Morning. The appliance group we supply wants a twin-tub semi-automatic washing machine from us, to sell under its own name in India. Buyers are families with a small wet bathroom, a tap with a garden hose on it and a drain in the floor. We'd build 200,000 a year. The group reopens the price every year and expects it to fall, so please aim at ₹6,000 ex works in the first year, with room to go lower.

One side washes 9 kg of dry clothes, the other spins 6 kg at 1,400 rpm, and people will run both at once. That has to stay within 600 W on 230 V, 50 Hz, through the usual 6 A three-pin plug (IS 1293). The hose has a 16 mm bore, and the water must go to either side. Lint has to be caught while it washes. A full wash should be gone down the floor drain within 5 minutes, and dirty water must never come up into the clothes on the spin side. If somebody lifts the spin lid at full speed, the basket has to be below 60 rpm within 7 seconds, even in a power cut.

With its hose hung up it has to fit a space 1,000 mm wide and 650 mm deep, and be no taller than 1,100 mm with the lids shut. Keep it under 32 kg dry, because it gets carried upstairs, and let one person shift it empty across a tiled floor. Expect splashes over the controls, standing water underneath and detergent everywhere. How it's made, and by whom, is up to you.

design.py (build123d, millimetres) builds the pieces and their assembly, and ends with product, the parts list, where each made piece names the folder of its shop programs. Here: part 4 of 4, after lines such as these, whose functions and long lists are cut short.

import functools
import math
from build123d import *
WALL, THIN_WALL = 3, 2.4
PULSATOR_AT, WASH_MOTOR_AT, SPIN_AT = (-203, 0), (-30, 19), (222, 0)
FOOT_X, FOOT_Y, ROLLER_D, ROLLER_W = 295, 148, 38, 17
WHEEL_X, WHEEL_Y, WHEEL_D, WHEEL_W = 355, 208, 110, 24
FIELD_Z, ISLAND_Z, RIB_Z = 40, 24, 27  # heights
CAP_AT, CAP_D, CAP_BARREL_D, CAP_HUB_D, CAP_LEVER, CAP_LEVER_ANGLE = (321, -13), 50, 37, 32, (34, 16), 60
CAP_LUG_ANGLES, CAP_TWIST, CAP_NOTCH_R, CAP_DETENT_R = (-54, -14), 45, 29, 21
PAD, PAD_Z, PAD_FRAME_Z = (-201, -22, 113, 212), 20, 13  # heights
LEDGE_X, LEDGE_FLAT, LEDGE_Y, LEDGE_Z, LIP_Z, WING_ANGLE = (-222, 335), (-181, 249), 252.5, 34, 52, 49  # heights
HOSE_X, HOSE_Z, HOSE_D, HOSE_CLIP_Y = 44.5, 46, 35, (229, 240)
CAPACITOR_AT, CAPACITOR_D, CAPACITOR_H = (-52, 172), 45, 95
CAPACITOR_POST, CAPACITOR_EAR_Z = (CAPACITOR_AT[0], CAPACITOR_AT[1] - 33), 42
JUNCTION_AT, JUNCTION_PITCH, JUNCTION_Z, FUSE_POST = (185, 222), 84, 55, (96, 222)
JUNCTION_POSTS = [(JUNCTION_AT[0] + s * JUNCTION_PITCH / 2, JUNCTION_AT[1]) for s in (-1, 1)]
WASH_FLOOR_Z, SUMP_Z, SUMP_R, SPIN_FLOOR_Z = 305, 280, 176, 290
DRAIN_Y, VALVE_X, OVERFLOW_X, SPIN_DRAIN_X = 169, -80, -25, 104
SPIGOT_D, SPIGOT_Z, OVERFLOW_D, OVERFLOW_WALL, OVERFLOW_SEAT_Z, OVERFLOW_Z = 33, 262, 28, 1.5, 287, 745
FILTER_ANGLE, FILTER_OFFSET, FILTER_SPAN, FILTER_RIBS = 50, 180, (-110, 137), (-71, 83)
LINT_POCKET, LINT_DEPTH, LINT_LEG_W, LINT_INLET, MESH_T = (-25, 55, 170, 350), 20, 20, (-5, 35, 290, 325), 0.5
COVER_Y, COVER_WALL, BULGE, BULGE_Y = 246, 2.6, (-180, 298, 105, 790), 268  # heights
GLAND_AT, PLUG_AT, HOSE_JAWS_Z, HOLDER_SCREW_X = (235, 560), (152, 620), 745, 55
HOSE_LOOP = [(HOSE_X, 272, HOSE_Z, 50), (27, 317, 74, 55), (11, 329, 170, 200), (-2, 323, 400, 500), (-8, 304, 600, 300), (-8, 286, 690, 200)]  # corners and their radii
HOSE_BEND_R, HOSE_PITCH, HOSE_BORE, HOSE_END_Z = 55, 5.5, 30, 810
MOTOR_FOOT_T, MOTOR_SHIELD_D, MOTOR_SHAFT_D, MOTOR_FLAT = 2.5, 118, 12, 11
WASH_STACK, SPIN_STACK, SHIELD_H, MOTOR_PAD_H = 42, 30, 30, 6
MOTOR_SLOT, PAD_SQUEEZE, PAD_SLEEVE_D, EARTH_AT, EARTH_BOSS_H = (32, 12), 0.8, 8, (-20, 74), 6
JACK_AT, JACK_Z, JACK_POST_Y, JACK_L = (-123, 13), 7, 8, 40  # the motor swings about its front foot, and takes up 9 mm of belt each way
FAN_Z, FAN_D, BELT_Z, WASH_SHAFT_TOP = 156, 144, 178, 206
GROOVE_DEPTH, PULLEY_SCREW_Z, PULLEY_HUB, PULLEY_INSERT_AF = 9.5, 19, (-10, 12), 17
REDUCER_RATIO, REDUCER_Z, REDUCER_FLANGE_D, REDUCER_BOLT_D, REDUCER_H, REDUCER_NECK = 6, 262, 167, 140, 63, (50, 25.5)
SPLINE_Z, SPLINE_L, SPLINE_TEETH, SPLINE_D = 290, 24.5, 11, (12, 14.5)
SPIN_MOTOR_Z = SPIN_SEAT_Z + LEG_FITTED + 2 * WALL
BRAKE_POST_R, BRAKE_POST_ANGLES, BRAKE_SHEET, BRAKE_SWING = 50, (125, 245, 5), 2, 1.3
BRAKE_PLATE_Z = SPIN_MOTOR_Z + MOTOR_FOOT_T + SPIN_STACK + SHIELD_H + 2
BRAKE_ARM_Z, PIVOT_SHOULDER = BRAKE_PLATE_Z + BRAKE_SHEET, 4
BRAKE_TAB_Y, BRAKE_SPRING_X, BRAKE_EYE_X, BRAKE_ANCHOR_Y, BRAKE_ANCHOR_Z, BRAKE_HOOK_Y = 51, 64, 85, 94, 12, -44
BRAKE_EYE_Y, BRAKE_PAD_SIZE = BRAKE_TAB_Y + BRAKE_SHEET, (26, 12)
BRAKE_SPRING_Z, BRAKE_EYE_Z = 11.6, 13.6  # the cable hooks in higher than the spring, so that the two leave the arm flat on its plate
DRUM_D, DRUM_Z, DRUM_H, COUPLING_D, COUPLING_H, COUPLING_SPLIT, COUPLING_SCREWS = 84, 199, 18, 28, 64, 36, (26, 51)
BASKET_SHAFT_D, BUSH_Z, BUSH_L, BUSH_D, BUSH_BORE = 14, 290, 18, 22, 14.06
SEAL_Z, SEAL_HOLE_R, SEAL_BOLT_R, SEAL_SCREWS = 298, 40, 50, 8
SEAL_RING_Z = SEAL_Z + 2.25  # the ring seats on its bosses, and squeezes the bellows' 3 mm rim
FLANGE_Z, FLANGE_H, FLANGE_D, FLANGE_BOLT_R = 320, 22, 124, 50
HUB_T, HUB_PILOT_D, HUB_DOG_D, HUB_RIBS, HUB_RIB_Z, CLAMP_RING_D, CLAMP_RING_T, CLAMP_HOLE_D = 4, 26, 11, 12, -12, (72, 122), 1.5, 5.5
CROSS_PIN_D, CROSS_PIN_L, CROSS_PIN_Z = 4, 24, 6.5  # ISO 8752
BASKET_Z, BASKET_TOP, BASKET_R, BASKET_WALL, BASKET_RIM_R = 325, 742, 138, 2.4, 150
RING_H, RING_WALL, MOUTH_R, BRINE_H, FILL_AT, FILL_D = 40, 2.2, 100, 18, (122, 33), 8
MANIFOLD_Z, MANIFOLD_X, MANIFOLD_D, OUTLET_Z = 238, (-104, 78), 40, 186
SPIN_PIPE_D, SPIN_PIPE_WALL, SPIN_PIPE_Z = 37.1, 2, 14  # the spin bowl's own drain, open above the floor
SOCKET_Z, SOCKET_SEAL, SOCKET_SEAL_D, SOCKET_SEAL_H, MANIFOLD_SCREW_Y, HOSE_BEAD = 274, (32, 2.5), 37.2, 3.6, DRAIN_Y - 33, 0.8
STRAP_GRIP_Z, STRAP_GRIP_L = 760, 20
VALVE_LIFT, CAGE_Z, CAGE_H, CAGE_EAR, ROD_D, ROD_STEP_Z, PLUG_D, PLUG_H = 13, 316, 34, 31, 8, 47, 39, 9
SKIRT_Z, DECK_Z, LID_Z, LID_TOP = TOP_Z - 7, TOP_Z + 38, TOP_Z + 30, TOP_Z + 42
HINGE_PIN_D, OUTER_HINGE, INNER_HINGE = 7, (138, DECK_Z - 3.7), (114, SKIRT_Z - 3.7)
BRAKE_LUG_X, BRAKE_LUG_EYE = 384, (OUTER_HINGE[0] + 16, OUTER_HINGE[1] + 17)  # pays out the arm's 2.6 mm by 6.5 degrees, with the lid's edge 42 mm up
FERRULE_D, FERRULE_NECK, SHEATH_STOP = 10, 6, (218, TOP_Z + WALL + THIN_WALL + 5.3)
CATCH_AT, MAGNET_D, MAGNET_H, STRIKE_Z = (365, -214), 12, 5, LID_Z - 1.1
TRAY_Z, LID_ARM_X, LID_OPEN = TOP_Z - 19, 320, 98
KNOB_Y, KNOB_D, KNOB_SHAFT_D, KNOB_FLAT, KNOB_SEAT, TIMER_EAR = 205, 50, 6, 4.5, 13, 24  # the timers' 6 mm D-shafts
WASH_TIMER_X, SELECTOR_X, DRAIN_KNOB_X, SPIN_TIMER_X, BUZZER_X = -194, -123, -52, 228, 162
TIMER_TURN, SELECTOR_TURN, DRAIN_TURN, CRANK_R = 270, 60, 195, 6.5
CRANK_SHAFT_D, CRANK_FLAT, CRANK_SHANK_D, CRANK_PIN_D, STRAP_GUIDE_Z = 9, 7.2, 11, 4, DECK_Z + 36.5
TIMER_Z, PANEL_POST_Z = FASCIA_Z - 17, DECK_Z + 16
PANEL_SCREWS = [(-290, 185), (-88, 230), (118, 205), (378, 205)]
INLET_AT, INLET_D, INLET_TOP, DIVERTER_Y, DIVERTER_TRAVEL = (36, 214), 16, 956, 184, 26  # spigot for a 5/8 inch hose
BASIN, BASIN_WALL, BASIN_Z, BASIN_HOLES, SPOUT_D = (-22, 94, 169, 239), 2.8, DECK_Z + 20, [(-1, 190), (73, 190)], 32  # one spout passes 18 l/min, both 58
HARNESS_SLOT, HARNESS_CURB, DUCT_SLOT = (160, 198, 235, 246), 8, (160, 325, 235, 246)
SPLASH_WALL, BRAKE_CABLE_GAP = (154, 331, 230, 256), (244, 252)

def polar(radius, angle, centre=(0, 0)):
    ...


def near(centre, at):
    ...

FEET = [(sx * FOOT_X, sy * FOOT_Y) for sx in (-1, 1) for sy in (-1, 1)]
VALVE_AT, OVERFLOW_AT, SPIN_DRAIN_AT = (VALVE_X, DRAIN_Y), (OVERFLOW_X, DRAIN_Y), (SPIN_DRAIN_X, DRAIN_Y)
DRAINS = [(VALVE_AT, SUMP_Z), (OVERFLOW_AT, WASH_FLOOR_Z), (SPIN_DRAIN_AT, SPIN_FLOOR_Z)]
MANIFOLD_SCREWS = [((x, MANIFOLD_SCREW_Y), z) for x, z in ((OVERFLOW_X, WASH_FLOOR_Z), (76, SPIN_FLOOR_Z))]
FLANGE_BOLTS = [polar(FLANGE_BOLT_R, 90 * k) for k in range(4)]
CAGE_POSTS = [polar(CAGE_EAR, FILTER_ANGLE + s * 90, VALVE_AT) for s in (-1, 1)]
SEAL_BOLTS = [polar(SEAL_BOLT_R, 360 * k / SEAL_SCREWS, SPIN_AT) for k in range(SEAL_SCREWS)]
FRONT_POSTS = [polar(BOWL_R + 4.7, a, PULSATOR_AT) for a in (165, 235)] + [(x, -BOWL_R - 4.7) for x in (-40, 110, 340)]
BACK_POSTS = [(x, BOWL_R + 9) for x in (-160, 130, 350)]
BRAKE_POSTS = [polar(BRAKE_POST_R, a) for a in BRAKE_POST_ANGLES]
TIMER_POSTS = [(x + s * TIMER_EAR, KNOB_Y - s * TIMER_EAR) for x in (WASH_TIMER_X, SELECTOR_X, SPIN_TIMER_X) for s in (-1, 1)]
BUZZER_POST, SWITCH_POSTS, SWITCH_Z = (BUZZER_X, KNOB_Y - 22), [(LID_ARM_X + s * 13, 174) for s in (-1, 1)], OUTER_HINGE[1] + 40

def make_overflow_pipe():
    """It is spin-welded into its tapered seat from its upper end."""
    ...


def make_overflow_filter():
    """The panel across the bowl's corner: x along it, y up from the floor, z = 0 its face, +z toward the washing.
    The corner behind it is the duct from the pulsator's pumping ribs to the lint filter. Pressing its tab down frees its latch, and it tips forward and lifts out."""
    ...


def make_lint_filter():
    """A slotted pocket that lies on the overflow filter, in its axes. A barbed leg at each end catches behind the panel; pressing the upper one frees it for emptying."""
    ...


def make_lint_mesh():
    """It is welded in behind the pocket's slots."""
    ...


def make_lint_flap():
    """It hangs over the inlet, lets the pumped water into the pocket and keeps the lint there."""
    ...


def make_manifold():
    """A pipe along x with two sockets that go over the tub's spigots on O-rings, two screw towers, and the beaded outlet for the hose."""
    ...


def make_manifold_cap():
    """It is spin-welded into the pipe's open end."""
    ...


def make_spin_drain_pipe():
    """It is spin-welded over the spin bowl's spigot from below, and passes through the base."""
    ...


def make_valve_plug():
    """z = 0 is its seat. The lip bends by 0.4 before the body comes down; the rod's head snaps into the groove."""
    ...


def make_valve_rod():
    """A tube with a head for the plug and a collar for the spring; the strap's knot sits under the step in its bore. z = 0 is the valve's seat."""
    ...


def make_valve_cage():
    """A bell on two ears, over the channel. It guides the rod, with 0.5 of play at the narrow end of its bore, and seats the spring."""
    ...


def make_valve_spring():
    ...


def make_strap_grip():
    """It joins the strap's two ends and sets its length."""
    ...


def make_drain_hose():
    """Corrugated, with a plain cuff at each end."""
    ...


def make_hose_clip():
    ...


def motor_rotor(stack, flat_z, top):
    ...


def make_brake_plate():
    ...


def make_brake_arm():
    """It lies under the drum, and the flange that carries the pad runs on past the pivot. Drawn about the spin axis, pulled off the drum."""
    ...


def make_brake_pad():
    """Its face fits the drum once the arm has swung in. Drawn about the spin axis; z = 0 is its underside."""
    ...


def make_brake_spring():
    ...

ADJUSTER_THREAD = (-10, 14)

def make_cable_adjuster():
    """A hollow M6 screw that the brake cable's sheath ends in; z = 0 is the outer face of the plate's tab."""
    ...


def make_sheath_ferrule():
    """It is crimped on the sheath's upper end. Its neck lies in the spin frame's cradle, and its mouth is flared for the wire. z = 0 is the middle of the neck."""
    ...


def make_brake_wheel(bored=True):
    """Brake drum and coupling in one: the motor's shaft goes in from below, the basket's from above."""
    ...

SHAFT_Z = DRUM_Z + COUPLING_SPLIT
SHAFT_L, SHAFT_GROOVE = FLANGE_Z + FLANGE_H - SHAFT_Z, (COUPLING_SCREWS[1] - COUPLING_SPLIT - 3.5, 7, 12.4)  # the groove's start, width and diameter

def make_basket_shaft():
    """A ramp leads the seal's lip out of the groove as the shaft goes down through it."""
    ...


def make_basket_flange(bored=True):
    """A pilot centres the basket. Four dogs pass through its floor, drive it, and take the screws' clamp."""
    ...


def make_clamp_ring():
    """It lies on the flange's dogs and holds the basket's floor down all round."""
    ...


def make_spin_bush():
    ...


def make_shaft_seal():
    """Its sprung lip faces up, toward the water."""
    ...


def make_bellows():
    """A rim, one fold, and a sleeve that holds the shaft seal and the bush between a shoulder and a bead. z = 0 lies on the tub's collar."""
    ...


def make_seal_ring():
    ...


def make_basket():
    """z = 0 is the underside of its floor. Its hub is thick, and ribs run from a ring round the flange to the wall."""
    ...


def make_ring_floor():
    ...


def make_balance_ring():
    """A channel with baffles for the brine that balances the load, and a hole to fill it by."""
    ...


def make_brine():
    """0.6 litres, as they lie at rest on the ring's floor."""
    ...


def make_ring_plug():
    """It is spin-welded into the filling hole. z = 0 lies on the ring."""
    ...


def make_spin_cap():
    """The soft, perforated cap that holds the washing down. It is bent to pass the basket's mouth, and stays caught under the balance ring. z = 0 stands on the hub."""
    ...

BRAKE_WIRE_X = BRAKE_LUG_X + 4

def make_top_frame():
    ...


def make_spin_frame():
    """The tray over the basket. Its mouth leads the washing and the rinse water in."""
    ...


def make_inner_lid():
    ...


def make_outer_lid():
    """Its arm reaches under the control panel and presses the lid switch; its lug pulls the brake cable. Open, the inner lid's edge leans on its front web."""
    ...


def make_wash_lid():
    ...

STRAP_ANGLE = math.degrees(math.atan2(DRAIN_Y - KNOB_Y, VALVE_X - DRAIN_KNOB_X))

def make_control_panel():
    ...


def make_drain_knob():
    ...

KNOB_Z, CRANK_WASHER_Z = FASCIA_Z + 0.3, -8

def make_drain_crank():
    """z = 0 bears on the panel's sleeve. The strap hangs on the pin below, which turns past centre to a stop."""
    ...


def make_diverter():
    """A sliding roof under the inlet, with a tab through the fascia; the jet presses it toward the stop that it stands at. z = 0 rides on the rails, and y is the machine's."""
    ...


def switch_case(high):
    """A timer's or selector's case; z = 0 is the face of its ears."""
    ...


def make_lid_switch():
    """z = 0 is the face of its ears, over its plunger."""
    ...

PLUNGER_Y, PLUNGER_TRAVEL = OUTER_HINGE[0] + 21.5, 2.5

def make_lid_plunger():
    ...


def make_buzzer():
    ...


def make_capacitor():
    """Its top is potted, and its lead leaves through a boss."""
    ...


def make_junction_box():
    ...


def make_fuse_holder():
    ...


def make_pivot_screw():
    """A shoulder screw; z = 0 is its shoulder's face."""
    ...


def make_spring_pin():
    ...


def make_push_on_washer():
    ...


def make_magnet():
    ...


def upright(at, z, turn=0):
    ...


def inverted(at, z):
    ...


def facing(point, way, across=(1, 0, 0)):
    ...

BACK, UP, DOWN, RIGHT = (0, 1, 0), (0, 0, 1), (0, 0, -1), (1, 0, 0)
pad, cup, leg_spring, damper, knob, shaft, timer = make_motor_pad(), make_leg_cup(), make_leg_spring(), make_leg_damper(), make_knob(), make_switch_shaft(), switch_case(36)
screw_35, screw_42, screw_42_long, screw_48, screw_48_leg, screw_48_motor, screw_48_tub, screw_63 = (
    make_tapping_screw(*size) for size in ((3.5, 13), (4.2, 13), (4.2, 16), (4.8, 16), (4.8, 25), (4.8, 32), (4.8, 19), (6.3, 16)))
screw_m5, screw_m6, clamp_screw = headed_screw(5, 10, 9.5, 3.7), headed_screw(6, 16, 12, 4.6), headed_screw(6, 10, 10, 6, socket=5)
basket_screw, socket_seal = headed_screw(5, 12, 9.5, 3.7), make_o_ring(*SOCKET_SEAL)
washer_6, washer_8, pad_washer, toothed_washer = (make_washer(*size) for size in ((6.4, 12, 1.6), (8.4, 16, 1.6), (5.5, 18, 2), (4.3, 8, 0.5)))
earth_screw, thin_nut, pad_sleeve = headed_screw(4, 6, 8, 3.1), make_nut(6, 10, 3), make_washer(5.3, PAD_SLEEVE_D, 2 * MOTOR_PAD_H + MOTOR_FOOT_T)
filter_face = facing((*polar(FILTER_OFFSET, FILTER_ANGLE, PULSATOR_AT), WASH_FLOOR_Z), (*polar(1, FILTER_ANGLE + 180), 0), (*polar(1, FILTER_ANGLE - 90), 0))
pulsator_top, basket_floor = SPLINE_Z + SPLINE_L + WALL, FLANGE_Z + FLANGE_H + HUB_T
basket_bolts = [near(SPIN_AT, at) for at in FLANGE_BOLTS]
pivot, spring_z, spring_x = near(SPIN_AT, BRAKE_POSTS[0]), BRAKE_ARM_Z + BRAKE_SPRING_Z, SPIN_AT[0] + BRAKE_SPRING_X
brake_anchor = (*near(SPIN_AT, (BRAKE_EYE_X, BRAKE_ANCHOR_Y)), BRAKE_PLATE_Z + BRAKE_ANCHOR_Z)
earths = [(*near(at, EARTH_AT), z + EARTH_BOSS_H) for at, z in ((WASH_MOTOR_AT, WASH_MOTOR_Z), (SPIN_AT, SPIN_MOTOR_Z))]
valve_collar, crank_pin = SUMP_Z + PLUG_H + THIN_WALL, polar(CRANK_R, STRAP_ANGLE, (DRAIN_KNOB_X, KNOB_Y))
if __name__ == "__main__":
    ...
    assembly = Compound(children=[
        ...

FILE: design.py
        upright(SPIN_AT, SPIN_MOTOR_Z, 90) * motor_rotor(SPIN_STACK, DRUM_Z + DRUM_H - SPIN_MOTOR_Z, SHAFT_Z - SPIN_MOTOR_Z),  # Spin motor rotor-1
        upright(SPIN_AT, BRAKE_PLATE_Z) * make_brake_plate(),  # Brake plate-1
        *[upright(near(SPIN_AT, at), BRAKE_PLATE_Z + BRAKE_SHEET) * screw_m5 for at in BRAKE_POSTS[1:]],  # Brake screw
        inverted(pivot, BRAKE_ARM_Z + PIVOT_SHOULDER) * washer_6,  # Pivot washer-1
        upright(pivot, BRAKE_PLATE_Z + BRAKE_SHEET) * make_pivot_screw(),  # Brake pivot-1
        facing(brake_anchor, BACK) * make_cable_adjuster(),  # Cable adjuster-1
        *[facing(brake_anchor, BACK) * Pos(0, 0, z) * thin_nut for z in (0, -BRAKE_SHEET - 3)],  # Adjuster nut

        upright(SPIN_AT, BRAKE_ARM_Z) * make_brake_arm(),  # Brake arm-1
        upright(SPIN_AT, DRUM_Z + 0.5) * make_brake_pad(),  # Brake pad-1
        facing((spring_x, BRAKE_HOOK_Y, spring_z), BACK) * make_brake_spring(),  # Brake spring-1
        upright(SPIN_AT, DRUM_Z, 90) * make_brake_wheel(),  # Brake wheel-1
        *[facing((SPIN_AT[0], tip + 10, DRUM_Z + z), BACK) * clamp_screw for tip, z in zip((MOTOR_FLAT - MOTOR_SHAFT_D / 2, SHAFT_GROOVE[2] / 2), COUPLING_SCREWS)],  # Clamping screw
        upright(SPIN_AT, SHAFT_Z) * make_basket_shaft(),  # Basket shaft-1
        upright(SPIN_AT, BUSH_Z) * make_spin_bush(),  # Spin bush-1
        upright(SPIN_AT, BUSH_Z + BUSH_L) * make_shaft_seal(),  # Shaft seal-1
        upright(SPIN_AT, SEAL_Z) * make_bellows(),  # Bellows-1
        upright(SPIN_AT, SEAL_RING_Z, 180 / SEAL_SCREWS) * make_seal_ring(),  # Seal ring-1
        *[upright(at, SEAL_RING_Z + WALL) * screw_42 for at in SEAL_BOLTS],  # Seal screw
        upright(SPIN_AT, FLANGE_Z) * make_basket_flange(),  # Basket flange-1
        facing((SPIN_AT[0] - CROSS_PIN_L / 2, SPIN_AT[1], FLANGE_Z + CROSS_PIN_Z), RIGHT, UP) * make_spring_pin(),  # Cross pin-1
        upright(SPIN_AT, BASKET_Z) * make_basket(),  # Basket-1
        upright(SPIN_AT, basket_floor) * make_clamp_ring(),  # Clamp ring-1
        *[upright(at, basket_floor + CLAMP_RING_T) * basket_screw for at in basket_bolts],  # Basket screw
        upright(SPIN_AT, BASKET_TOP) * make_ring_floor(),  # Ring floor-1
        upright(SPIN_AT, BASKET_TOP + RING_WALL) * make_balance_ring(),  # Balance ring-1
        upright(SPIN_AT, BASKET_TOP + RING_WALL) * make_brine(),  # Brine-1
        upright(near(SPIN_AT, FILL_AT), BASKET_TOP + RING_WALL + RING_H) * make_ring_plug(),  # Ring plug-1
        upright(SPIN_AT, basket_floor) * make_spin_cap(),  # Spin cap-1
        upright((0, DRAIN_Y), MANIFOLD_Z) * make_manifold(),  # Manifold-1
        facing((MANIFOLD_X[1], DRAIN_Y, MANIFOLD_Z), RIGHT, BACK) * make_manifold_cap(),  # Manifold cap-1
        *[upright(at, SOCKET_Z - SOCKET_SEAL_H + SOCKET_SEAL[1] / 2) * socket_seal for at, _ in DRAINS[:2]],  # Manifold seal
        *[inverted(at, SOCKET_Z - THIN_WALL) * screw_48 for at, _ in MANIFOLD_SCREWS],  # Manifold screw
        Location() * make_drain_hose(),  # Drain hose-1
        upright((HOSE_X, DRAIN_Y), OUTLET_Z + 10, 90) * make_hose_clip(),  # Hose clip-1
        upright(OVERFLOW_AT, OVERFLOW_SEAT_Z) * make_overflow_pipe(),  # Overflow pipe-1
        upright(SPIN_DRAIN_AT, SPIN_PIPE_Z) * make_spin_drain_pipe(),  # Spin drain pipe-1
        upright(VALVE_AT, SUMP_Z) * make_valve_plug(),  # Valve plug-1
        upright(VALVE_AT, SUMP_Z) * make_valve_rod(),  # Valve rod-1
        upright(VALVE_AT, STRAP_GRIP_Z) * make_strap_grip(),  # Strap grip-1
        upright(VALVE_AT, valve_collar) * make_valve_spring(),  # Valve spring-1
        upright(VALVE_AT, CAGE_Z, FILTER_ANGLE + 90) * make_valve_cage(),  # Valve cage-1
        *[upright(at, CAGE_Z + WALL) * screw_42 for at in CAGE_POSTS],  # Cage screw
        filter_face * make_overflow_filter(),  # Overflow filter-1
        filter_face * make_lint_filter(),  # Lint filter-1
        filter_face * Pos(0, 0, LINT_DEPTH - 2 - MESH_T) * make_lint_mesh(),  # Lint mesh-1
        filter_face * make_lint_flap(),  # Lint flap-1
        Location() * make_spin_frame(),  # Spin frame-1
        facing((BRAKE_WIRE_X, *SHEATH_STOP), BACK) * make_sheath_ferrule(),  # Sheath ferrule-1
        Location() * make_inner_lid(),  # Inner lid-1
        Location() * make_top_frame(),  # Top frame-1
        *[upright(at, LID_Z) * screw_42_long for at in FRONT_POSTS + BACK_POSTS],  # Frame screw
        upright(CATCH_AT, STRIKE_Z) * screw_63,  # Strike screw-1
        Location() * make_outer_lid(),  # Outer lid-1
        inverted(CATCH_AT, LID_TOP - THIN_WALL) * make_magnet(),  # Lid magnet-1
        Location() * make_wash_lid(),  # Wash lid-1
        upright((INLET_AT[0] + DIVERTER_TRAVEL / 2, 0), BASIN_Z) * make_diverter(),  # Diverter-1
        Location() * make_control_panel(),  # Control panel-1
        *[upright(at, PANEL_POST_Z + THIN_WALL) * screw_42_long for at in PANEL_SCREWS],  # Panel screw
        upright((WASH_TIMER_X, KNOB_Y), TIMER_Z) * timer,  # Wash timer-1
        upright((WASH_TIMER_X, KNOB_Y), TIMER_Z, 90) * shaft,  # Wash timer shaft-1
        upright((SELECTOR_X, KNOB_Y), TIMER_Z) * switch_case(26),  # Wash selector-1
        upright((SELECTOR_X, KNOB_Y), TIMER_Z, 90) * shaft,  # Wash selector shaft-1
        upright((SPIN_TIMER_X, KNOB_Y), TIMER_Z) * timer,  # Spin timer-1
        upright((SPIN_TIMER_X, KNOB_Y), TIMER_Z, 90) * shaft,  # Spin timer shaft-1
        upright((DRAIN_KNOB_X, KNOB_Y), TIMER_Z, 90) * make_drain_crank(),  # Drain crank-1
        inverted(crank_pin, TIMER_Z + CRANK_WASHER_Z) * make_push_on_washer(),  # Strap washer-1
        upright((DRAIN_KNOB_X, KNOB_Y), KNOB_Z, 90) * make_drain_knob(),  # Drain knob-1
        *[upright((x, KNOB_Y), KNOB_Z, 90) * knob for x in (WASH_TIMER_X, SELECTOR_X, SPIN_TIMER_X)],  # Knob
        *[inverted(at, TIMER_Z - WALL) * screw_35 for at in TIMER_POSTS],  # Timer screw
        upright((BUZZER_X, KNOB_Y), TIMER_Z) * make_buzzer(),  # Buzzer-1
        inverted(BUZZER_POST, TIMER_Z - 2) * screw_35,  # Timer screw-7
        upright((LID_ARM_X, PLUNGER_Y), SWITCH_Z) * make_lid_switch(),  # Lid switch-1
        upright((LID_ARM_X, PLUNGER_Y), SWITCH_Z) * make_lid_plunger(),  # Lid switch plunger-1
        *[inverted(at, SWITCH_Z - WALL) * screw_35 for at in SWITCH_POSTS],  # Switch screw
        upright(CAPACITOR_AT, PAD_Z + WALL) * make_capacitor(),  # Capacitor-1
        upright(JUNCTION_AT, JUNCTION_Z) * make_junction_box(),  # Junction box-1
        upright(FUSE_POST, JUNCTION_Z) * make_fuse_holder(),  # Fuse holder-1
        *[upright(at, z + 2) * screw_42 for at, z in ((CAPACITOR_POST, CAPACITOR_EAR_Z), (FUSE_POST, JUNCTION_Z), *[(p, JUNCTION_Z) for p in JUNCTION_POSTS])],  # Electrics screw
    ])

    def copies(name, count, first=1):
        return [f"{name}-{k}" for k in range(first, first + count)]

    def made(name, material, finish, **words):
        return {name: {"folder": name.lower().replace(" ", "_"), "material": material, "finish": finish, **words}}

    def bought(name, what, **words):
        return {name: {"bought": what, **words}}

    def tapped(d, pitch, start, end, male=False):
        return {"male": male, "d": d, "pitch": pitch, "from": start, "to": end}

    def put(names, way=UP, travel=40, **words):
        return {"put": names if isinstance(names, list) else [names], "from": way, "travel": travel, **words}

    def hinge(name, at, axis, **words):
        return {"name": name, "type": "hinge", "on": "frame", "moves": name, "at": at, "axis": axis, **words}

    def slide(name, at, axis, span, **words):
        return {"name": name, "type": "slide", "on": "frame", "moves": name, "at": at, "axis": axis, "range": span, **words}

    def cable(d, finish, *points):
        """Straight runs with rounded corners. Points are (x, y, z); an end that lies on a moving body is (body, x, y, z)."""
        ends = [p[0] if isinstance(p[0], str) else "frame" for p in (points[0], points[-1])]
        spots = [Vector(*p[-3:]) for p in points]
        runs = [b - a for a, b in zip(spots, spots[1:])]
        through = [[ends[0], spots[0], runs[0]]]
        for corner, before, after in zip(spots[1:], runs, runs[1:]):
            reach = min(0.47 * before.length, 0.47 * after.length, 12 * d)
            through += [["frame", corner - before.normalized() * reach, before], ["frame", corner + after.normalized() * reach, after]]
        return {"d": d, "finish": finish, "through": [[body, tuple(at), tuple(way.normalized())] for body, at, way in through + [[ends[1], spots[-1], runs[-1]]]]}

    GREY, DARK, PALE, WHITE, SMOKE, BLUE = "#68686a plastic", "#4a4a4c plastic", "#b4b4b6 plastic", "#e6e6e4 plastic", "#34373d plastic", "#35597f plastic"
    WASH_MOTOR = "induction motor 230 V 420 W 1350 rpm, reversing, with thermal protector"
    SPIN_MOTOR = "induction motor 230 V 180 W 1400 rpm with thermal protector"
    REDUCER = f"planetary reducer {REDUCER_RATIO}:1 for washing machines, with bushes and lip seal"
    WASH_TIMER, SPIN_TIMER = "clockwork wash timer 15 min 250 V 5 A with reversing contacts", "clockwork spin timer 10 min 250 V 5 A"
    SELECTOR, LID_SWITCH = "rotary selector switch 3 positions 250 V 5 A", "plunger microswitch 250 V 5 A"
    STAINLESS = dict(material="stainless steel 304", finish="stainless steel")
    EARTH_THREAD = tapped(4, 0.7, (*EARTH_AT, EARTH_BOSS_H), (*EARTH_AT, 0))
    post_top, shoulder = BRAKE_PLATE_Z - SPIN_MOTOR_Z, BELT_Z + 12 - REDUCER_Z
    inward, plug_top = (*polar(1, FILTER_ANGLE + 180), 0), CAGE_Z + CAGE_H + 12
    box_top, timer_tags, duct_y = JUNCTION_Z + 30, TIMER_Z - 28, COVER_Y - 5.1
    (box_x, box_y), cable_gap, over_curb = JUNCTION_AT, sum(BRAKE_CABLE_GAP) / 2, DECK_Z + HARNESS_CURB + 10
    floor_copies = copies("Rubber foot", 2) + copies("Roller", 2)

    def riser(x):
        """From the junction box up behind the rear cover to the top frame's slot."""
        return [(x, box_y + 8, box_top), (x, box_y + 8, box_top + 15), (x, 250, 190), (x, 250, 700), (x, duct_y, 780), (x, duct_y, DECK_Z - 12)]

    # One rail: 230 V 50 Hz mains, 2.7 A with both motors running, behind a 5 A fuse; all cores are 0.75 mm2.
    # Mains cord: live, neutral and earth from the plug to the junction box; the live core goes out to the fuse and back.
    # Wash harness: live up to the wash timer, whose cams the selector picks; the two reversing lines come down again. Its end contact sounds the buzzer.
    # Spin harness: live up to the spin timer, on through the lid switch, and down again; it also brings the buzzer's neutral.
    # Lifting the lid cuts the spin motor and lets the brake on.
    # Earth: from the junction box to a screw of its own on each motor's frame.
    # Motor leads: main winding, auxiliary winding and common each; 11 uF lies across the wash windings, 5 uF across the spin windings.
    cables = [
        cable(6, PALE, (PLUG_AT[0], 277, PLUG_AT[1] - 32), (PLUG_AT[0], 277, 530), (PLUG_AT[0], 296, 450), (PLUG_AT[0], 296, 335), (195, 305, 305), (255, 298, 312),
              (286, 292, 350), (284, 296, 460),
              (GLAND_AT[0] + 15, 312, GLAND_AT[1] - 35), (GLAND_AT[0], 312, GLAND_AT[1]), (GLAND_AT[0], 241, GLAND_AT[1]), (GLAND_AT[0], 241, GLAND_AT[1] - 38),
              (230, 246, 240), (210, box_y, 125), (210, box_y, box_top)),
        cable(7, "black rubber", *riser(170), (170, duct_y, over_curb), (140, 246, over_curb - 4), (100, 246, DECK_Z + 5), (-120, 246, DECK_Z + 5),
              (-175, 246, timer_tags - 2), (WASH_TIMER_X, KNOB_Y + 29, timer_tags)),
        cable(5, "black rubber", *riser(188), (188, duct_y, over_curb), (220, 245, timer_tags), (SPIN_TIMER_X - 4, KNOB_Y + 29, timer_tags)),
        cable(4, "red plastic", (WASH_TIMER_X + 16, KNOB_Y + 26, timer_tags), (WASH_TIMER_X + 24, KNOB_Y + 26, timer_tags),
              (SELECTOR_X - 26, KNOB_Y + 26, timer_tags + 8), (SELECTOR_X - 16, KNOB_Y + 26, timer_tags + 8)),
        cable(3.5, "yellow plastic", (WASH_TIMER_X + 10, KNOB_Y + 29, timer_tags + 3), (WASH_TIMER_X + 20, 243, timer_tags + 10), (-120, 246, timer_tags + 14),
              (100, 246, timer_tags + 14), (150, 238, TIMER_Z - 8), (BUZZER_X, KNOB_Y + 15, TIMER_Z - 4)),
        cable(3.5, "blue plastic", (SPIN_TIMER_X - 16, KNOB_Y + 26, timer_tags + 3), (SPIN_TIMER_X - 30, KNOB_Y + 26, timer_tags + 3),
              (BUZZER_X + 28, KNOB_Y, TIMER_Z - 4), (BUZZER_X + 15, KNOB_Y, TIMER_Z - 4)),
        cable(3.5, "red plastic", (SPIN_TIMER_X + 16, KNOB_Y + 26, timer_tags), (SPIN_TIMER_X + 30, KNOB_Y + 26, timer_tags), (LID_ARM_X, 215, SWITCH_Z - 12.6),
              (LID_ARM_X, PLUNGER_Y + 34, SWITCH_Z - 12.6)),
        cable(3, "black plastic", (SPIN_TIMER_X + 16, KNOB_Y + 26, timer_tags + 4), (SPIN_TIMER_X + 30, KNOB_Y + 26, timer_tags + 4), (LID_ARM_X, 215, SWITCH_Z - 5.6),
              (LID_ARM_X, PLUNGER_Y + 34, SWITCH_Z - 5.6)),
        cable(3.5, "brown plastic", (box_x - 35, box_y + 12, JUNCTION_Z + 18), (box_x - 45, box_y + 12, JUNCTION_Z + 18),
              (FUSE_POST[0] + 22, box_y + 12, JUNCTION_Z + 28), (FUSE_POST[0] + 15, box_y + 12, JUNCTION_Z + 14)),
        cable(3.5, "brown plastic", (box_x - 35, box_y - 12, JUNCTION_Z + 18), (box_x - 45, box_y - 12, JUNCTION_Z + 18),
              (FUSE_POST[0] + 22, box_y - 12, JUNCTION_Z + 28), (FUSE_POST[0] + 15, box_y - 12, JUNCTION_Z + 14)),
        cable(2.5, "green plastic", (box_x - 24, box_y - 18, JUNCTION_Z + 22), (box_x - 24, 180, JUNCTION_Z + 22), (85, 128, 100), (-20, 122, 100),
              (earths[0][0], 112, earths[0][2] + 1.5), (earths[0][0], earths[0][1] + 4, earths[0][2] + 1.5)),
        cable(2.5, "green plastic", (box_x + 8, box_y - 18, JUNCTION_Z + 22), (box_x + 8, 150, JUNCTION_Z + 22), (earths[1][0] - 6, 108, earths[1][2] + 1.5),
              (earths[1][0], earths[1][1] + 4, earths[1][2] + 1.5)),
        cable(6, "white plastic", (box_x + 22, box_y - 18, JUNCTION_Z + 10), (box_x + 22, box_y - 45, JUNCTION_Z + 10), (245, 135, 29), (105, 135, 29), (85, 115, 70),
              (WASH_MOTOR_AT[0] + 110, WASH_MOTOR_AT[1], 92), (WASH_MOTOR_AT[0] + 62, WASH_MOTOR_AT[1], 92)),
        cable(6, "white plastic", (box_x - 10, box_y - 18, JUNCTION_Z + 10), (box_x - 10, 140, JUNCTION_Z + 10), (SPIN_AT[0] - 8, 115, 144), (SPIN_AT[0] - 8, 62, 144)),
        cable(6, "black rubber", (box_x - 28, box_y - 10, box_top), (box_x - 28, box_y - 10, box_top + 14), (100, 208, 135), (20, 208, 150),
              (CAPACITOR_AT[0] + 11, CAPACITOR_AT[1], 146), (CAPACITOR_AT[0] + 11, CAPACITOR_AT[1], PAD_Z + WALL + CAPACITOR_H + 8)),
        # The drain strap: one end is knotted in the valve's rod, the other hangs from the crank. With the panel screwed down they are reached through the wash bowl,
        # drawn through the grip to 1 mm of slack and locked. The brake cable runs in its sheath, is set by the adjuster, and has a hook at each end
        cable(2, "white plastic", ("drain plug", *VALVE_AT, plug_top), ("drain plug", *VALVE_AT, STRAP_GRIP_Z + STRAP_GRIP_L / 2)),
        cable(2, "white plastic", ("drain plug", *VALVE_AT, STRAP_GRIP_Z + STRAP_GRIP_L / 2), (*VALVE_AT, STRAP_GUIDE_Z - 8), (*VALVE_AT, TIMER_Z - 5.5),
              (*polar(15, STRAP_ANGLE + 180, VALVE_AT), TIMER_Z - 5.5),
              ("drain knob", *polar(CRANK_PIN_D / 2, STRAP_ANGLE, crank_pin), TIMER_Z - 5.5)),
        cable(3.5, "white plastic", ("outer lid", BRAKE_WIRE_X, *BRAKE_LUG_EYE), (BRAKE_WIRE_X, SHEATH_STOP[0] - 6, SHEATH_STOP[1]),
              (BRAKE_WIRE_X, SHEATH_STOP[0] - 2, SHEATH_STOP[1]), (BRAKE_WIRE_X, SHEATH_STOP[0] + 23, SHEATH_STOP[1]), (BRAKE_WIRE_X - 20, cable_gap + 9, SHEATH_STOP[1]),
              (304, duct_y, SHEATH_STOP[1]), (280, duct_y, SHEATH_STOP[1] - 24),
              (280, duct_y, 250), (brake_anchor[0], 170, brake_anchor[2]), (brake_anchor[0], BRAKE_ANCHOR_Y - 18, brake_anchor[2]),
              ("brake arm", brake_anchor[0], BRAKE_EYE_Y, BRAKE_ARM_Z + BRAKE_EYE_Z)),
    ]

    product = {
        "name": "Twin-tub semi-automatic washing machine, 9 kg",
        "yearly": 200000,
        "pieces": {
            **made("Base", "PP", GREY), **made("Cabinet", "PP", "#7c7c7f plastic"), **made("Twin tub", "PP", DARK), **made("Rear cover", "PP", DARK),
            **made("Cord holder", "PP", SMOKE),
            **made("Rubber foot", "rubber EPDM", "black rubber"), **made("Roller", "acetal (POM)", "#3c3c3e plastic"),
            **made("Wheel", "PP", GREY), **made("Hub cap", "PP", "#7c7c7f plastic"), **made("Wheel axle", "acetal (POM)", "#59595b plastic"),
            **made("Lever cap", "PP", GREY),
            **made("Motor pad", "rubber NR", "black rubber"), **made("Cooling disc", "PP-GF30", "black plastic"), **made("Driven pulley", "PP-GF30", PALE),
            **made("Pulley insert", "sintered steel", "steel"),
            **made("Motor pulley", "aluminium A380", "aluminium", threads=[tapped(6, 1, (12, 0, PULLEY_SCREW_Z), (5, 0, PULLEY_SCREW_Z))]),
            **made("Pulsator", "PP", PALE), **made("Pulsator insert", "sintered stainless steel", "stainless steel"), **made("Pulsator cap", "PP", BLUE),
            **made("Leg cup", "PP", WHITE), **made("Leg spring", "spring steel", "zinc steel"), **made("Leg damper", "rubber NR", "black rubber"),
            **made("Brake plate", "galvanised steel DX51D", "zinc steel"), **made("Brake arm", "galvanised steel DX51D", "zinc steel"),
            **made("Brake pad", "bakelite", "#4a3528 plastic"),  # a phenolic friction compound with a coefficient of 0.4
            **made("Brake spring", "stainless steel 304", "stainless steel"),
            **made("Brake wheel", "aluminium A380", "aluminium", threads=[tapped(6, 1, (COUPLING_D / 2, 0, z), (6, 0, z)) for z in COUPLING_SCREWS]),
            **made("Basket shaft", "stainless steel 303", "stainless steel"), **made("Spin bush", "sintered bronze", "bronze"),
            **made("Bellows", "rubber NBR", "black rubber"), **made("Seal ring", "PP", WHITE),
            **made("Basket flange", "aluminium A380", "grey paint", threads=[tapped(5, 0.8, (*at, FLANGE_H + HUB_T), (*at, FLANGE_H - 9)) for at in FLANGE_BOLTS]),
            **made("Clamp ring", "stainless steel 304", "stainless steel"), **made("Ring plug", "PP", PALE),
            **made("Basket", "PP", WHITE), **made("Ring floor", "PP", PALE), **made("Balance ring", "PP", PALE), **made("Spin cap", "LDPE", BLUE, flexible=True),
            **made("Manifold", "PP", WHITE), **made("Manifold cap", "PP", WHITE), **made("Overflow pipe", "PP", WHITE), **made("Spin drain pipe", "PP", WHITE),
            **made("Valve plug", "rubber EPDM", "black rubber"), **made("Valve rod", "PP", WHITE),
            **made("Valve spring", "stainless steel 304", "stainless steel"), **made("Valve cage", "PP", WHITE), **made("Overflow filter", "PP", PALE),
            **made("Lint filter", "PP", BLUE), **made("Lint mesh", "PP", WHITE), **made("Lint flap", "rubber EPDM", "black rubber"),
            **made("Spin frame", "PP", WHITE), **made("Inner lid", "PP", PALE), **made("Top frame", "PP", DARK), **made("Outer lid", "ABS", SMOKE),
            **made("Wash lid", "ABS", SMOKE),
            **made("Control panel", "ABS V0", DARK), **made("Knob", "ABS", PALE), **made("Drain knob", "ABS", PALE), **made("Drain crank", "acetal (POM)", WHITE),
            **made("Diverter", "PP", PALE),
            **bought("Wash motor frame", WASH_MOTOR, finish="zinc steel", material="steel", grams=650,
                     threads=[EARTH_THREAD, tapped(6, 1, *[(JACK_AT[0], JACK_AT[1] + s * 5, JACK_Z) for s in (1, -1)])]),
            **bought("Wash motor stator", WASH_MOTOR, finish="blackened steel", material="steel", grams=2350),
            **bought("Wash motor rotor", WASH_MOTOR, finish="steel", material="steel", grams=1000),
            **bought("Spin motor frame", SPIN_MOTOR, finish="zinc steel", material="steel", grams=600,
                     threads=[EARTH_THREAD, *[tapped(5, 0.8, (*at, post_top), (*at, post_top - 10)) for at in BRAKE_POSTS]]),
            **bought("Spin motor stator", SPIN_MOTOR, finish="blackened steel", material="steel", grams=1500),
            **bought("Spin motor rotor", SPIN_MOTOR, finish="steel", material="steel", grams=700),
            **bought("Reducer housing", REDUCER, finish=WHITE, material="PP", grams=280),
            **bought("Reducer input", REDUCER, finish="steel", material="steel", grams=80,
                     threads=[tapped(8, 1.25, (0, 0, shoulder - 21), (0, 0, shoulder - 34), male=True)]),
            **bought("Reducer output", REDUCER, grams=190, threads=[tapped(6, 1, (0, 0, SPLINE_Z - REDUCER_Z + SPLINE_L - 0.5), (0, 0, SPLINE_Z - REDUCER_Z + 6))],
                     **STAINLESS),
            **bought("V-belt", "V-belt Z 22.5, 10 x 597 datum length", finish="black rubber", material="rubber", grams=35),
            **bought("Drain hose", "corrugated drain hose 30 x 1100", finish=PALE, material="TPE", grams=130, tube=HOSE_D),
            **bought("Cable adjuster", "cable adjuster M6 x 24", finish="zinc steel", material="steel", grams=6,
                     threads=[tapped(6, 1, *[(0, 0, z) for z in ADJUSTER_THREAD[::-1]], male=True)]),
            **bought("Sheath ferrule", "grooved cable ferrule 10 x 16", finish="brass", material="brass", grams=5),
            **bought("Strap grip", "two-way cord grip for 2 mm cord", finish=WHITE, material="acetal (POM)", grams=2),
            **bought("Shaft seal", "shaft seal DIN 3760 A 14 x 22 x 7, NBR with stainless garter spring", finish="black rubber", material="rubber NBR", grams=4),
            **bought("Brine", "brine 20%, 0.6 litres", finish="clear", material="salt water", grams=700),
            **bought("Pad sleeve", "spacer sleeve 8 x 5.3 x 14.5", finish="zinc steel", material="steel", grams=3),
            **bought("Motor washer", "large washer ISO 7094, 5.5 x 18 x 2", finish="zinc steel", material="steel", grams=3.6),
            **bought("Pulsator washer", "large washer ISO 7093, 6.4 x 18 x 1.6", grams=2.8, **STAINLESS),
            **bought("Cross pin", "spring pin ISO 8752, 4 x 24", grams=1.5, **STAINLESS),
            **bought("Earth washer", "toothed washer DIN 6798, 4.3 x 8 x 0.5", finish="zinc steel", material="steel", grams=0.2),
            **bought("Strap washer", "push-on retaining washer 4", grams=0.2, flexible=True, **STAINLESS),
            **bought("Lid magnet", "MAGNET 12x5"), **bought("Strike screw", "TAPPING 6.3x16", material="stainless steel 420", finish="stainless steel"),
            **bought("Hose clip", "spring band hose clip 35", finish="zinc steel", material="spring steel", grams=10, flexible=True),
            **bought("Wash timer", WASH_TIMER, finish=WHITE, material="ABS", grams=110),
            **bought("Wash timer shaft", WASH_TIMER, finish=WHITE, material="acetal (POM)", grams=3),
            **bought("Spin timer", SPIN_TIMER, finish=WHITE, material="ABS", grams=85),
            **bought("Spin timer shaft", SPIN_TIMER, finish=WHITE, material="acetal (POM)", grams=3),
            **bought("Wash selector", SELECTOR, finish=WHITE, material="ABS", grams=35),
            **bought("Wash selector shaft", SELECTOR, finish=WHITE, material="acetal (POM)", grams=3),
            **bought("Lid switch", LID_SWITCH, finish="black plastic", material="PBT-GF30 V0", grams=9),
            **bought("Lid switch plunger", LID_SWITCH, finish="red plastic", material="acetal (POM)", grams=0.3),
            **bought("Buzzer", "buzzer 230 V 2 W", finish="black plastic", material="ABS", grams=20),
            **bought("Capacitor", "dual motor run capacitor 11 + 5 uF 440 V, potted, with leads", finish=WHITE, material="PP", grams=150),
            **bought("Junction box", "junction box with 10 terminals 250 V 10 A", finish=PALE, material="PA6 V0", grams=60),
            **bought("Fuse holder", "enclosed fuse holder 250 V with 5 A fuse", finish="black plastic", material="PA6 V0", grams=12),
            **bought("Mains plug", "mains plug IS 1293 250 V 6 A, three pins, moulded on its cord", finish=PALE, material="PVC", grams=40),
            **bought("Brake pivot", "shoulder screw ISO 7379, 6 x 4, M5", finish="zinc steel", material="steel", grams=5,
                     threads=[tapped(5, 0.8, (0, 0, 0), (0, 0, -9.5), male=True)]),
            **bought("Roller pin", "ISO2338 6x50", finish="blackened steel"), **bought("Axle clip", "DIN6799 12"), **bought("Reducer seal", "ORING 45x3"),
            **bought("Manifold seal", "ORING 32x2.5"), **bought("Manifold screw", "TAPPING 4.8x16"), **bought("Jack screw", "ISO7045 M6x40"),
            **bought("Cord gland", "GLAND M12"), **bought("Gland nut", "ISO4035 M12x1.5"),
            # The set screw and the clamping, jack, pivot, brake, basket and pulsator screws carry a locking patch to DIN 267-28, which their names leave out
            **bought("Cabinet screw", "TAPPING 4.8x16"), **bought("Tub screw", "TAPPING 4.8x19"), **bought("Cover screw", "TAPPING 4.2x13"),
            **bought("Holder screw", "TAPPING 4.2x13"),
            **bought("Motor screw", "TAPPING 4.8x32"), **bought("Earth screw", "ISO7045 M4x6"), **bought("Adjuster nut", "ISO4035 M6"),
            **bought("Pulley set screw", "ISO4026 M6x6"), **bought("Pulley washer", "ISO7089 M8"), **bought("Pulley nut", "ISO7040 M8"),
            **bought("Reducer screw", "TAPPING 4.8x16"), **bought("Pulsator screw", "ISO7045 M6x16", **STAINLESS),
            **bought("Leg foot screw", "TAPPING 4.8x25"), **bought("Leg head screw", "TAPPING 6.3x16"), **bought("Brake screw", "ISO7045 M5x10"),
            **bought("Pivot washer", "ISO7089 M6"),
            **bought("Clamping screw", "ISO4762 M6x10"), **bought("Seal screw", "TAPPING 4.2x13", **STAINLESS),
            **bought("Basket screw", "ISO7045 M5x12", **STAINLESS),
            **bought("Cage screw", "TAPPING 4.2x13", **STAINLESS), **bought("Frame screw", "TAPPING 4.2x16", **STAINLESS),
            **bought("Panel screw", "TAPPING 4.2x16", **STAINLESS),
            **bought("Timer screw", "TAPPING 3.5x13"), **bought("Switch screw", "TAPPING 3.5x13"), **bought("Electrics screw", "TAPPING 4.2x13"),
        },
        "bodies": {
            "frame": ["Base-1"],
            **{f"roller {k}": [f"Roller-{k}"] for k in (1, 2)},
            **{f"wheel {k}": [f"Wheel-{k}", f"Hub cap-{k}"] for k in (1, 2)},
            "wash motor": ["Wash motor rotor-1", "Cooling disc-1", "Motor pulley-1", "Pulley set screw-1"],
            "reducer input": ["Reducer input-1", "Driven pulley-1", "Pulley insert-1", "Pulley washer-1", "Pulley nut-1"],
            "pulsator": ["Reducer output-1", "Pulsator-1", "Pulsator insert-1", "Pulsator washer-1", "Pulsator screw-1", "Pulsator cap-1"],
            "spin": ["Spin motor rotor-1", "Brake wheel-1", *copies("Clamping screw", 2), "Basket shaft-1", "Basket flange-1", "Cross pin-1", "Basket-1",
                     "Clamp ring-1", *copies("Basket screw", 4), "Ring floor-1", "Balance ring-1", "Brine-1", "Ring plug-1", "Spin cap-1"],
            "brake arm": ["Brake arm-1", "Brake pad-1"], "drain plug": ["Valve rod-1", "Valve plug-1", "Strap grip-1"],
            "outer lid": ["Outer lid-1", "Lid magnet-1"], "inner lid": ["Inner lid-1"], "wash lid": ["Wash lid-1"], "diverter": ["Diverter-1"],
                   "lid switch": ["Lid switch plunger-1"],
            "wash timer": ["Wash timer shaft-1", "Knob-1"], "selector": ["Wash selector shaft-1", "Knob-2"],
                   "drain knob": ["Drain crank-1", "Drain knob-1", "Strap washer-1"], "spin timer": ["Spin timer shaft-1", "Knob-3"],
        },
        "joins": [
            *[[name, "Base-1", "snap"] for name in copies("Roller pin", 4)],
            *[[f"Rubber foot-{k}", f"Roller pin-{k}", "press"] for k in (1, 2)],
            *[[f"Hub cap-{k}", f"Wheel-{k}", "snap"] for k in (1, 2)],
            *[[f"Leg damper-{k}", f"Leg cup-{k + end}", "snap"] for k in (1, 2, 3) for end in (0, 3)],
            *[[f"Leg damper-{k}", f"Leg spring-{k}", "press"] for k in (1, 2, 3)],
            ["Lever cap-1", "Base-1", "snap"], ["Pulsator-1", "Pulsator insert-1", "overmould"], ["Pulsator cap-1", "Pulsator-1", "snap"],
            ["Driven pulley-1", "Pulley insert-1", "overmould"], ["Brake pad-1", "Brake arm-1", "glue"], ["Shaft seal-1", "Bellows-1", "press"],
            ["Basket shaft-1", "Basket flange-1", "press"], ["Cross pin-1", "Basket flange-1", "press"], ["Spin bush-1", "Bellows-1", "snap"],
            ["Ring floor-1", "Basket-1", "weld"], ["Balance ring-1", "Ring floor-1", "weld"], ["Ring plug-1", "Balance ring-1", "weld"], ["Spin cap-1", "Basket-1", "rests"],
            ["Manifold cap-1", "Manifold-1", "weld"], ["Hose clip-1", "Drain hose-1", "clamp"],
            ["Drain hose-1", "Manifold-1", "press"],
            ["Overflow pipe-1", "Twin tub-1", "weld"], ["Spin drain pipe-1", "Twin tub-1", "weld"], ["Valve plug-1", "Valve rod-1", "snap"], ["Lint filter-1", "Overflow filter-1", "snap"],
            ["Lint mesh-1", "Lint filter-1", "weld"], ["Lint flap-1", "Overflow filter-1", "press"], ["Overflow filter-1", "Top frame-1", "snap"],
            ["Mains plug-1", "Rear cover-1", "press"],
            *[[f"Knob-{k + 1}", name, "press"] for k, name in enumerate(("Wash timer shaft-1", "Wash selector shaft-1", "Spin timer shaft-1"))],
            ["Drain knob-1", "Drain crank-1", "press"], ["Strap washer-1", "Drain crank-1", "clamp"], ["Lid magnet-1", "Outer lid-1", "glue"],
        ],

        "joints": [
            hinge("pulsator", (*PULSATOR_AT, SPLINE_Z), UP), hinge("reducer input", (*PULSATOR_AT, BELT_Z), UP), hinge("wash motor", (*WASH_MOTOR_AT, BELT_Z), UP),
            hinge("spin", (*SPIN_AT, BUSH_Z), UP),
            *[hinge(f"roller {k + 1}", (*at, ROLLER_D / 2), BACK) for k, at in enumerate(FEET[2:])],
            *[hinge(f"wheel {k + 1}", (WHEEL_X, s * WHEEL_Y, WHEEL_D / 2), BACK) for k, s in enumerate((-1, 1))],
            # Open, the lids lean past upright. Shut, the outer one's weight and its magnet hold 4.7 N m against the brake cable's 1.9
            hinge("outer lid", (SPIN_AT[0], *OUTER_HINGE), (-1, 0, 0), range=[0, LID_OPEN], holds_by="hand"),
            hinge("inner lid", (SPIN_AT[0], *INNER_HINGE), (-1, 0, 0), range=[0, LID_OPEN], after={"outer lid": LID_OPEN}, holds_by="hand"),
            hinge("brake arm", (*pivot, BRAKE_ARM_Z), DOWN, range=[0, BRAKE_SWING]),
            slide("lid switch", (LID_ARM_X, PLUNGER_Y, SWITCH_Z), DOWN, [0, PLUNGER_TRAVEL]),
            slide("wash lid", (*PULSATOR_AT, LID_Z), UP, [0, 200], loose=True),
            slide("diverter", (*INLET_AT, BASIN_Z), (-1, 0, 0), [0, DIVERTER_TRAVEL]),
            slide("drain plug", (*VALVE_AT, SUMP_Z), UP, [0, VALVE_LIFT]),
            hinge("wash timer", (WASH_TIMER_X, KNOB_Y, KNOB_Z), DOWN, range=[0, TIMER_TURN]),
            hinge("selector", (SELECTOR_X, KNOB_Y, KNOB_Z), DOWN, range=[0, SELECTOR_TURN]),
            hinge("drain knob", (DRAIN_KNOB_X, KNOB_Y, KNOB_Z), DOWN, range=[0, DRAIN_TURN]),
            hinge("spin timer", (SPIN_TIMER_X, KNOB_Y, KNOB_Z), DOWN, range=[0, TIMER_TURN]),
        ],
        "stops": [
            {"joint": "outer lid", "at": 0, "between": ["Outer lid-1", "Top frame-1"]},
            {"joint": "outer lid", "at": LID_OPEN, "between": ["Outer lid-1", "Control panel-1"]},
            {"joint": "inner lid", "at": 0, "between": ["Inner lid-1", "Spin frame-1"]},
            {"joint": "inner lid", "at": LID_OPEN, "between": ["Inner lid-1", "Outer lid-1"]},
            *[{"joint": "diverter", "at": at, "between": ["Diverter-1", "Control panel-1"]} for at in (0, DIVERTER_TRAVEL)],
            *[{"joint": "drain knob", "at": at, "between": ["Drain crank-1", "Control panel-1"]} for at in (0, DRAIN_TURN)],
            {"joint": "drain plug", "at": 0, "between": ["Valve plug-1", "Twin tub-1"]},
            {"joint": "brake arm", "at": BRAKE_SWING, "between": ["Brake pad-1", "Brake wheel-1"]},
        ],
        "couples": [
            {"follows": "reducer input", "drive": "pulsator", "ratio": REDUCER_RATIO, "between": ["Reducer input-1", "Reducer output-1"], "unit": True},
            {"follows": "wash motor", "drive": "reducer input", "between": ["Motor pulley-1", "Driven pulley-1"], "belt": "V-belt-1"},
            {"follows": "brake arm", "drive": "outer lid", "ratio": BRAKE_SWING / LID_OPEN, "cable": True},  # the pad is on by 6.5 degrees, and the wire then runs slack
            {"follows": "drain plug", "drive": "drain knob", "ratio": VALVE_LIFT / DRAIN_TURN, "cable": True},  # the crank's stroke follows a cosine
        ],
        "followers": [{"joint": "lid switch", "between": ["Lid switch plunger-1", "Outer lid-1"], "toward": 1}],
        "springs": [
            {"copy": "Brake spring-1", "from": ["frame", (spring_x, BRAKE_HOOK_Y, spring_z)], "to": ["brake arm", (spring_x, BRAKE_TAB_Y, spring_z)]},
            {"copy": "Valve spring-1", "from": ["frame", (*VALVE_AT, CAGE_Z + CAGE_H - THIN_WALL)], "to": ["drain plug", (*VALVE_AT, valve_collar)]},
        ],
        "drives": [  # wash: 1.3 N m at 1350 rpm through belt and reducer, 10.9 to 1 and 86% efficient; spin: direct
            {"joint": "pulsator", "by": ["Wash motor stator-1", "Wash motor rotor-1"], "rated": 12, "peak": 20, "speed": 741},
            {"joint": "spin", "by": ["Spin motor stator-1", "Spin motor rotor-1"], "rated": 0.55, "peak": 1.1, "speed": 8400, "brake": True},
        ],
        "tools": [{"on": "Pulsator-1", "at": (*PULSATOR_AT, pulsator_top), "payload_kg": 9}, {"on": "Basket-1", "at": (*SPIN_AT, basket_floor), "payload_kg": 6}],
        "cables": cables,
        "order": [
            put("Base-1"),
            *[step for k, name in enumerate(floor_copies)
              for step in ({"group": f"foot {k + 1}", "steps": [put(name), put(f"Roller pin-{k + 1}", BACK, 60)]}, put(f"@foot {k + 1}", DOWN, 45))],
            put("Lever cap-1", DOWN, 20, turn={"at": (*CAP_AT, FIELD_Z), "axis": UP, "angle": 180 - CAP_TWIST}),
            put(copies("Leg cup", 3), travel=220), put(copies("Leg foot screw", 3)), put(copies("Leg damper", 3), travel=220), put(copies("Leg spring", 3), travel=220),
            put(copies("Leg cup", 3, 4), travel=220),
            {"group": "spin motor", "steps": [
                put(["Spin motor frame-1", "Spin motor stator-1", "Spin motor rotor-1"]), put("Earth washer-2"), put("Earth screw-2"), put("Brake plate-1", travel=60),
                {"group": "adjuster", "steps": [put("Cable adjuster-1"), put("Adjuster nut-1", (0, -1, 0), 20)]}, put("@adjuster", BACK, 20),
                put("Adjuster nut-2", (0, -1, 0), 12), put(copies("Brake screw", 2)),
                {"group": "brake arm", "steps": [put("Brake arm-1"), put("Brake pad-1", (0, -1, 0))]}, put("@brake arm", travel=60), put("Pivot washer-1"),
                put("Brake pivot-1"), put("Brake spring-1"),
                put("Brake wheel-1", travel=60), put("Clamping screw-1", BACK)]},
            put("@spin motor", travel=200), put(copies("Leg head screw", 3)),
            {"group": "wash motor", "steps": [put(["Wash motor frame-1", "Wash motor stator-1", "Wash motor rotor-1"]), put("Earth washer-1"), put("Earth screw-1")]},
            put(copies("Motor pad", 3), travel=220), put("@wash motor", travel=240), put(copies("Motor pad", 3, 4)), put(copies("Pad sleeve", 3)),
            put(copies("Motor washer", 3)), put(copies("Motor screw", 3)),
            put("Cooling disc-1", travel=120), {"group": "motor pulley", "steps": [put("Motor pulley-1"), put("Pulley set screw-1", RIGHT, 15)]},
            put("@motor pulley", travel=110),
            put(["Capacitor-1", "Junction box-1", "Fuse holder-1"], travel=260), put(copies("Electrics screw", 4)),
            put("Cabinet-1"), put(copies("Cabinet screw", 2), DOWN, 280),
            *[step for k, s in ((1, -1), (2, 1)) for step in (put(f"Wheel-{k}", (0, s, 0)), put(f"Wheel axle-{k}", (0, s, 0), 140), put(f"Axle clip-{k}"),
                    put(f"Hub cap-{k}", (0, s, 0), 20))],
            {"group": "tub", "steps": [
                put("Twin tub-1"),
                {"group": "seal", "steps": [put("Bellows-1"), put("Shaft seal-1", DOWN), put("Spin bush-1", DOWN)]}, put("@seal", travel=580), put("Seal ring-1", travel=580),
                put(copies("Seal screw", SEAL_SCREWS)),
                {"group": "reducer", "steps": [put(["Reducer housing-1", "Reducer input-1", "Reducer output-1"]), put("Reducer seal-1", travel=60)]},
                put("@reducer", DOWN, 70), put(copies("Reducer screw", 6), DOWN),
                {"group": "pulley", "steps": [put("Pulley insert-1"), put("Driven pulley-1")]}, put("@pulley", DOWN, 50), put("Pulley washer-1", DOWN), put("Pulley nut-1", DOWN),
                {"group": "manifold", "steps": [put("Manifold-1"), put("Manifold cap-1", RIGHT, 20), put(copies("Manifold seal", 2))]}, put("@manifold", DOWN),
                put(copies("Manifold screw", 2), DOWN, 60), put("Spin drain pipe-1", DOWN),
                {"group": "valve", "steps": [put("Valve rod-1"), put("Valve plug-1", DOWN, 20)]}, put("@valve", travel=580), put("Valve spring-1", travel=580),
                put("Valve cage-1", travel=580), put(copies("Cage screw", 2)),
                put("Overflow pipe-1", travel=580)]},
            put("@tub", travel=700), put(copies("Tub screw", 3), DOWN, 280),
            {"put": ["V-belt-1"], "in_place": "wound"}, put("Jack screw-1", BACK, 220),  # driven through the open back until the belt is taut
            {"put": ["Drain hose-1"], "in_place": "threaded"}, {"put": ["Hose clip-1"], "in_place": "opened"},
            {"group": "basket", "steps": [
                put("Basket flange-1"), put("Basket shaft-1", DOWN), put("Cross pin-1", RIGHT, 30), put("Basket-1"), put("Clamp ring-1", travel=420),
                put(copies("Basket screw", 4)),
                {"group": "ring", "steps": [put("Ring floor-1"), put("Balance ring-1"), {"put": ["Brine-1"], "in_place": "poured"}, put("Ring plug-1")]}, put("@ring")]},
            put("@basket", travel=640), put("Clamping screw-2", BACK), put("Spin cap-1", travel=540),
            {"group": "pulsator", "steps": [put("Pulsator insert-1"), put("Pulsator-1")]}, put("@pulsator", travel=580), put("Pulsator washer-1"),
            put("Pulsator screw-1"), put("Pulsator cap-1"),
            {"group": "cover", "steps": [put("Rear cover-1"), put("Cord holder-1", BACK), put(copies("Holder screw", 2), BACK), put("Cord gland-1", BACK),
                                         put("Gland nut-1", (0, -1, 0), 20), put("Mains plug-1", BACK)]},
            put("Spin frame-1", travel=70), put("Sheath ferrule-1"), put("Inner lid-1", travel=60), put("Top frame-1", travel=60), put(copies("Frame screw", 8)), put("Strike screw-1"),
            {"group": "lid", "steps": [put("Outer lid-1"), put("Lid magnet-1", DOWN)]}, put("@lid"), put("Diverter-1", travel=60),
            {"group": "panel", "steps": [
                put("Control panel-1"), put(["Wash timer-1", "Wash timer shaft-1"], DOWN, 80), put(["Wash selector-1", "Wash selector shaft-1"], DOWN, 80),
                put(["Spin timer-1", "Spin timer shaft-1"], DOWN, 80),
                put("Buzzer-1", DOWN, 60), put(copies("Timer screw", 7), DOWN), put(["Lid switch-1", "Lid switch plunger-1"], DOWN), put(copies("Switch screw", 2), DOWN),
                put("Drain crank-1", DOWN, 80), put("Strap washer-1", DOWN), put("Drain knob-1"), put(copies("Knob", 3))]},
            put("@panel", travel=80), put(copies("Panel screw", 4), travel=70), put("Strap grip-1", inward, 220),
            {"group": "filter", "steps": [put("Overflow filter-1"), put("Lint flap-1", inward),
                                          {"group": "pocket", "steps": [put("Lint filter-1"), put("Lint mesh-1", [-v for v in inward])]}, put("@pocket", inward)]},
            {"put": ["@filter"], "turn": {"at": tuple(filter_face.position), "axis": (*polar(1, FILTER_ANGLE - 90), 0), "angle": 16},
             "path": [(0, 0, 45), (*polar(120, FILTER_ANGLE + 180), 0), (0, 0, 560)]},
            {"put": ["@cover"], "turn": {"at": (0, COVER_Y + COVER_WALL, LEDGE_Z + WALL), "axis": (-1, 0, 0), "angle": 2.4}, "path": [(0, 0, 22), (0, 120, 0)]},
            put(copies("Cover screw", 4), BACK), put("Wash lid-1"),
        ],
        "show": [
            {"move": {"wheel 1": 156, "wheel 2": 156, "roller 1": 452, "roller 2": 452}, "seconds": 0.8},  # they turn as over 150 mm of floor
            {"move": {"wash lid": 180, "wash timer": 200, "selector": SELECTOR_TURN}, "seconds": 0.7},
            {"move": {"pulsator": 540}, "seconds": 0.9}, {"move": {"pulsator": 0}, "seconds": 0.9},
            {"move": {"wash lid": 0, "wash timer": 0, "drain knob": DRAIN_TURN, "outer lid": LID_OPEN}, "seconds": 0.7},
            {"move": {"inner lid": LID_OPEN}, "seconds": 0.5}, {"move": {"inner lid": 0}, "seconds": 0.4},
            {"move": {"outer lid": 0, "diverter": DIVERTER_TRAVEL, "spin timer": 160}, "seconds": 0.6}, {"move": {"spin": 2160}, "seconds": 1.3, "steady": True},
        ],
        "carries": [{"on": ["Twin tub-1"], "newtons": 750}, {"on": ["Basket-1"], "newtons": 150}],  # 66 litres and 9 kg of washing; 6 kg of washing, wet
        "spec": {
            "size": [840, None, 956], "grams": 26000,
            "volts": 230, "watts": 600,
            "work": [{"drive": "drain knob", "by": "hand", "out": "drain plug", "travel": VALVE_LIFT, "newtons": 25}],
            "flows": [{"of": "water", "bar": 0.05, "in": mouth, "out": end, "bore": 22}
                      for mouth, end in (((*OVERFLOW_AT, OVERFLOW_Z - 5), (*HOSE_LOOP[-1][:2], HOSE_END_Z - 5)),
                                         ((*SPIN_DRAIN_AT, SPIN_FLOOR_Z - 5), (*SPIN_DRAIN_AT, SPIN_PIPE_Z + 5)))],
        },
    }
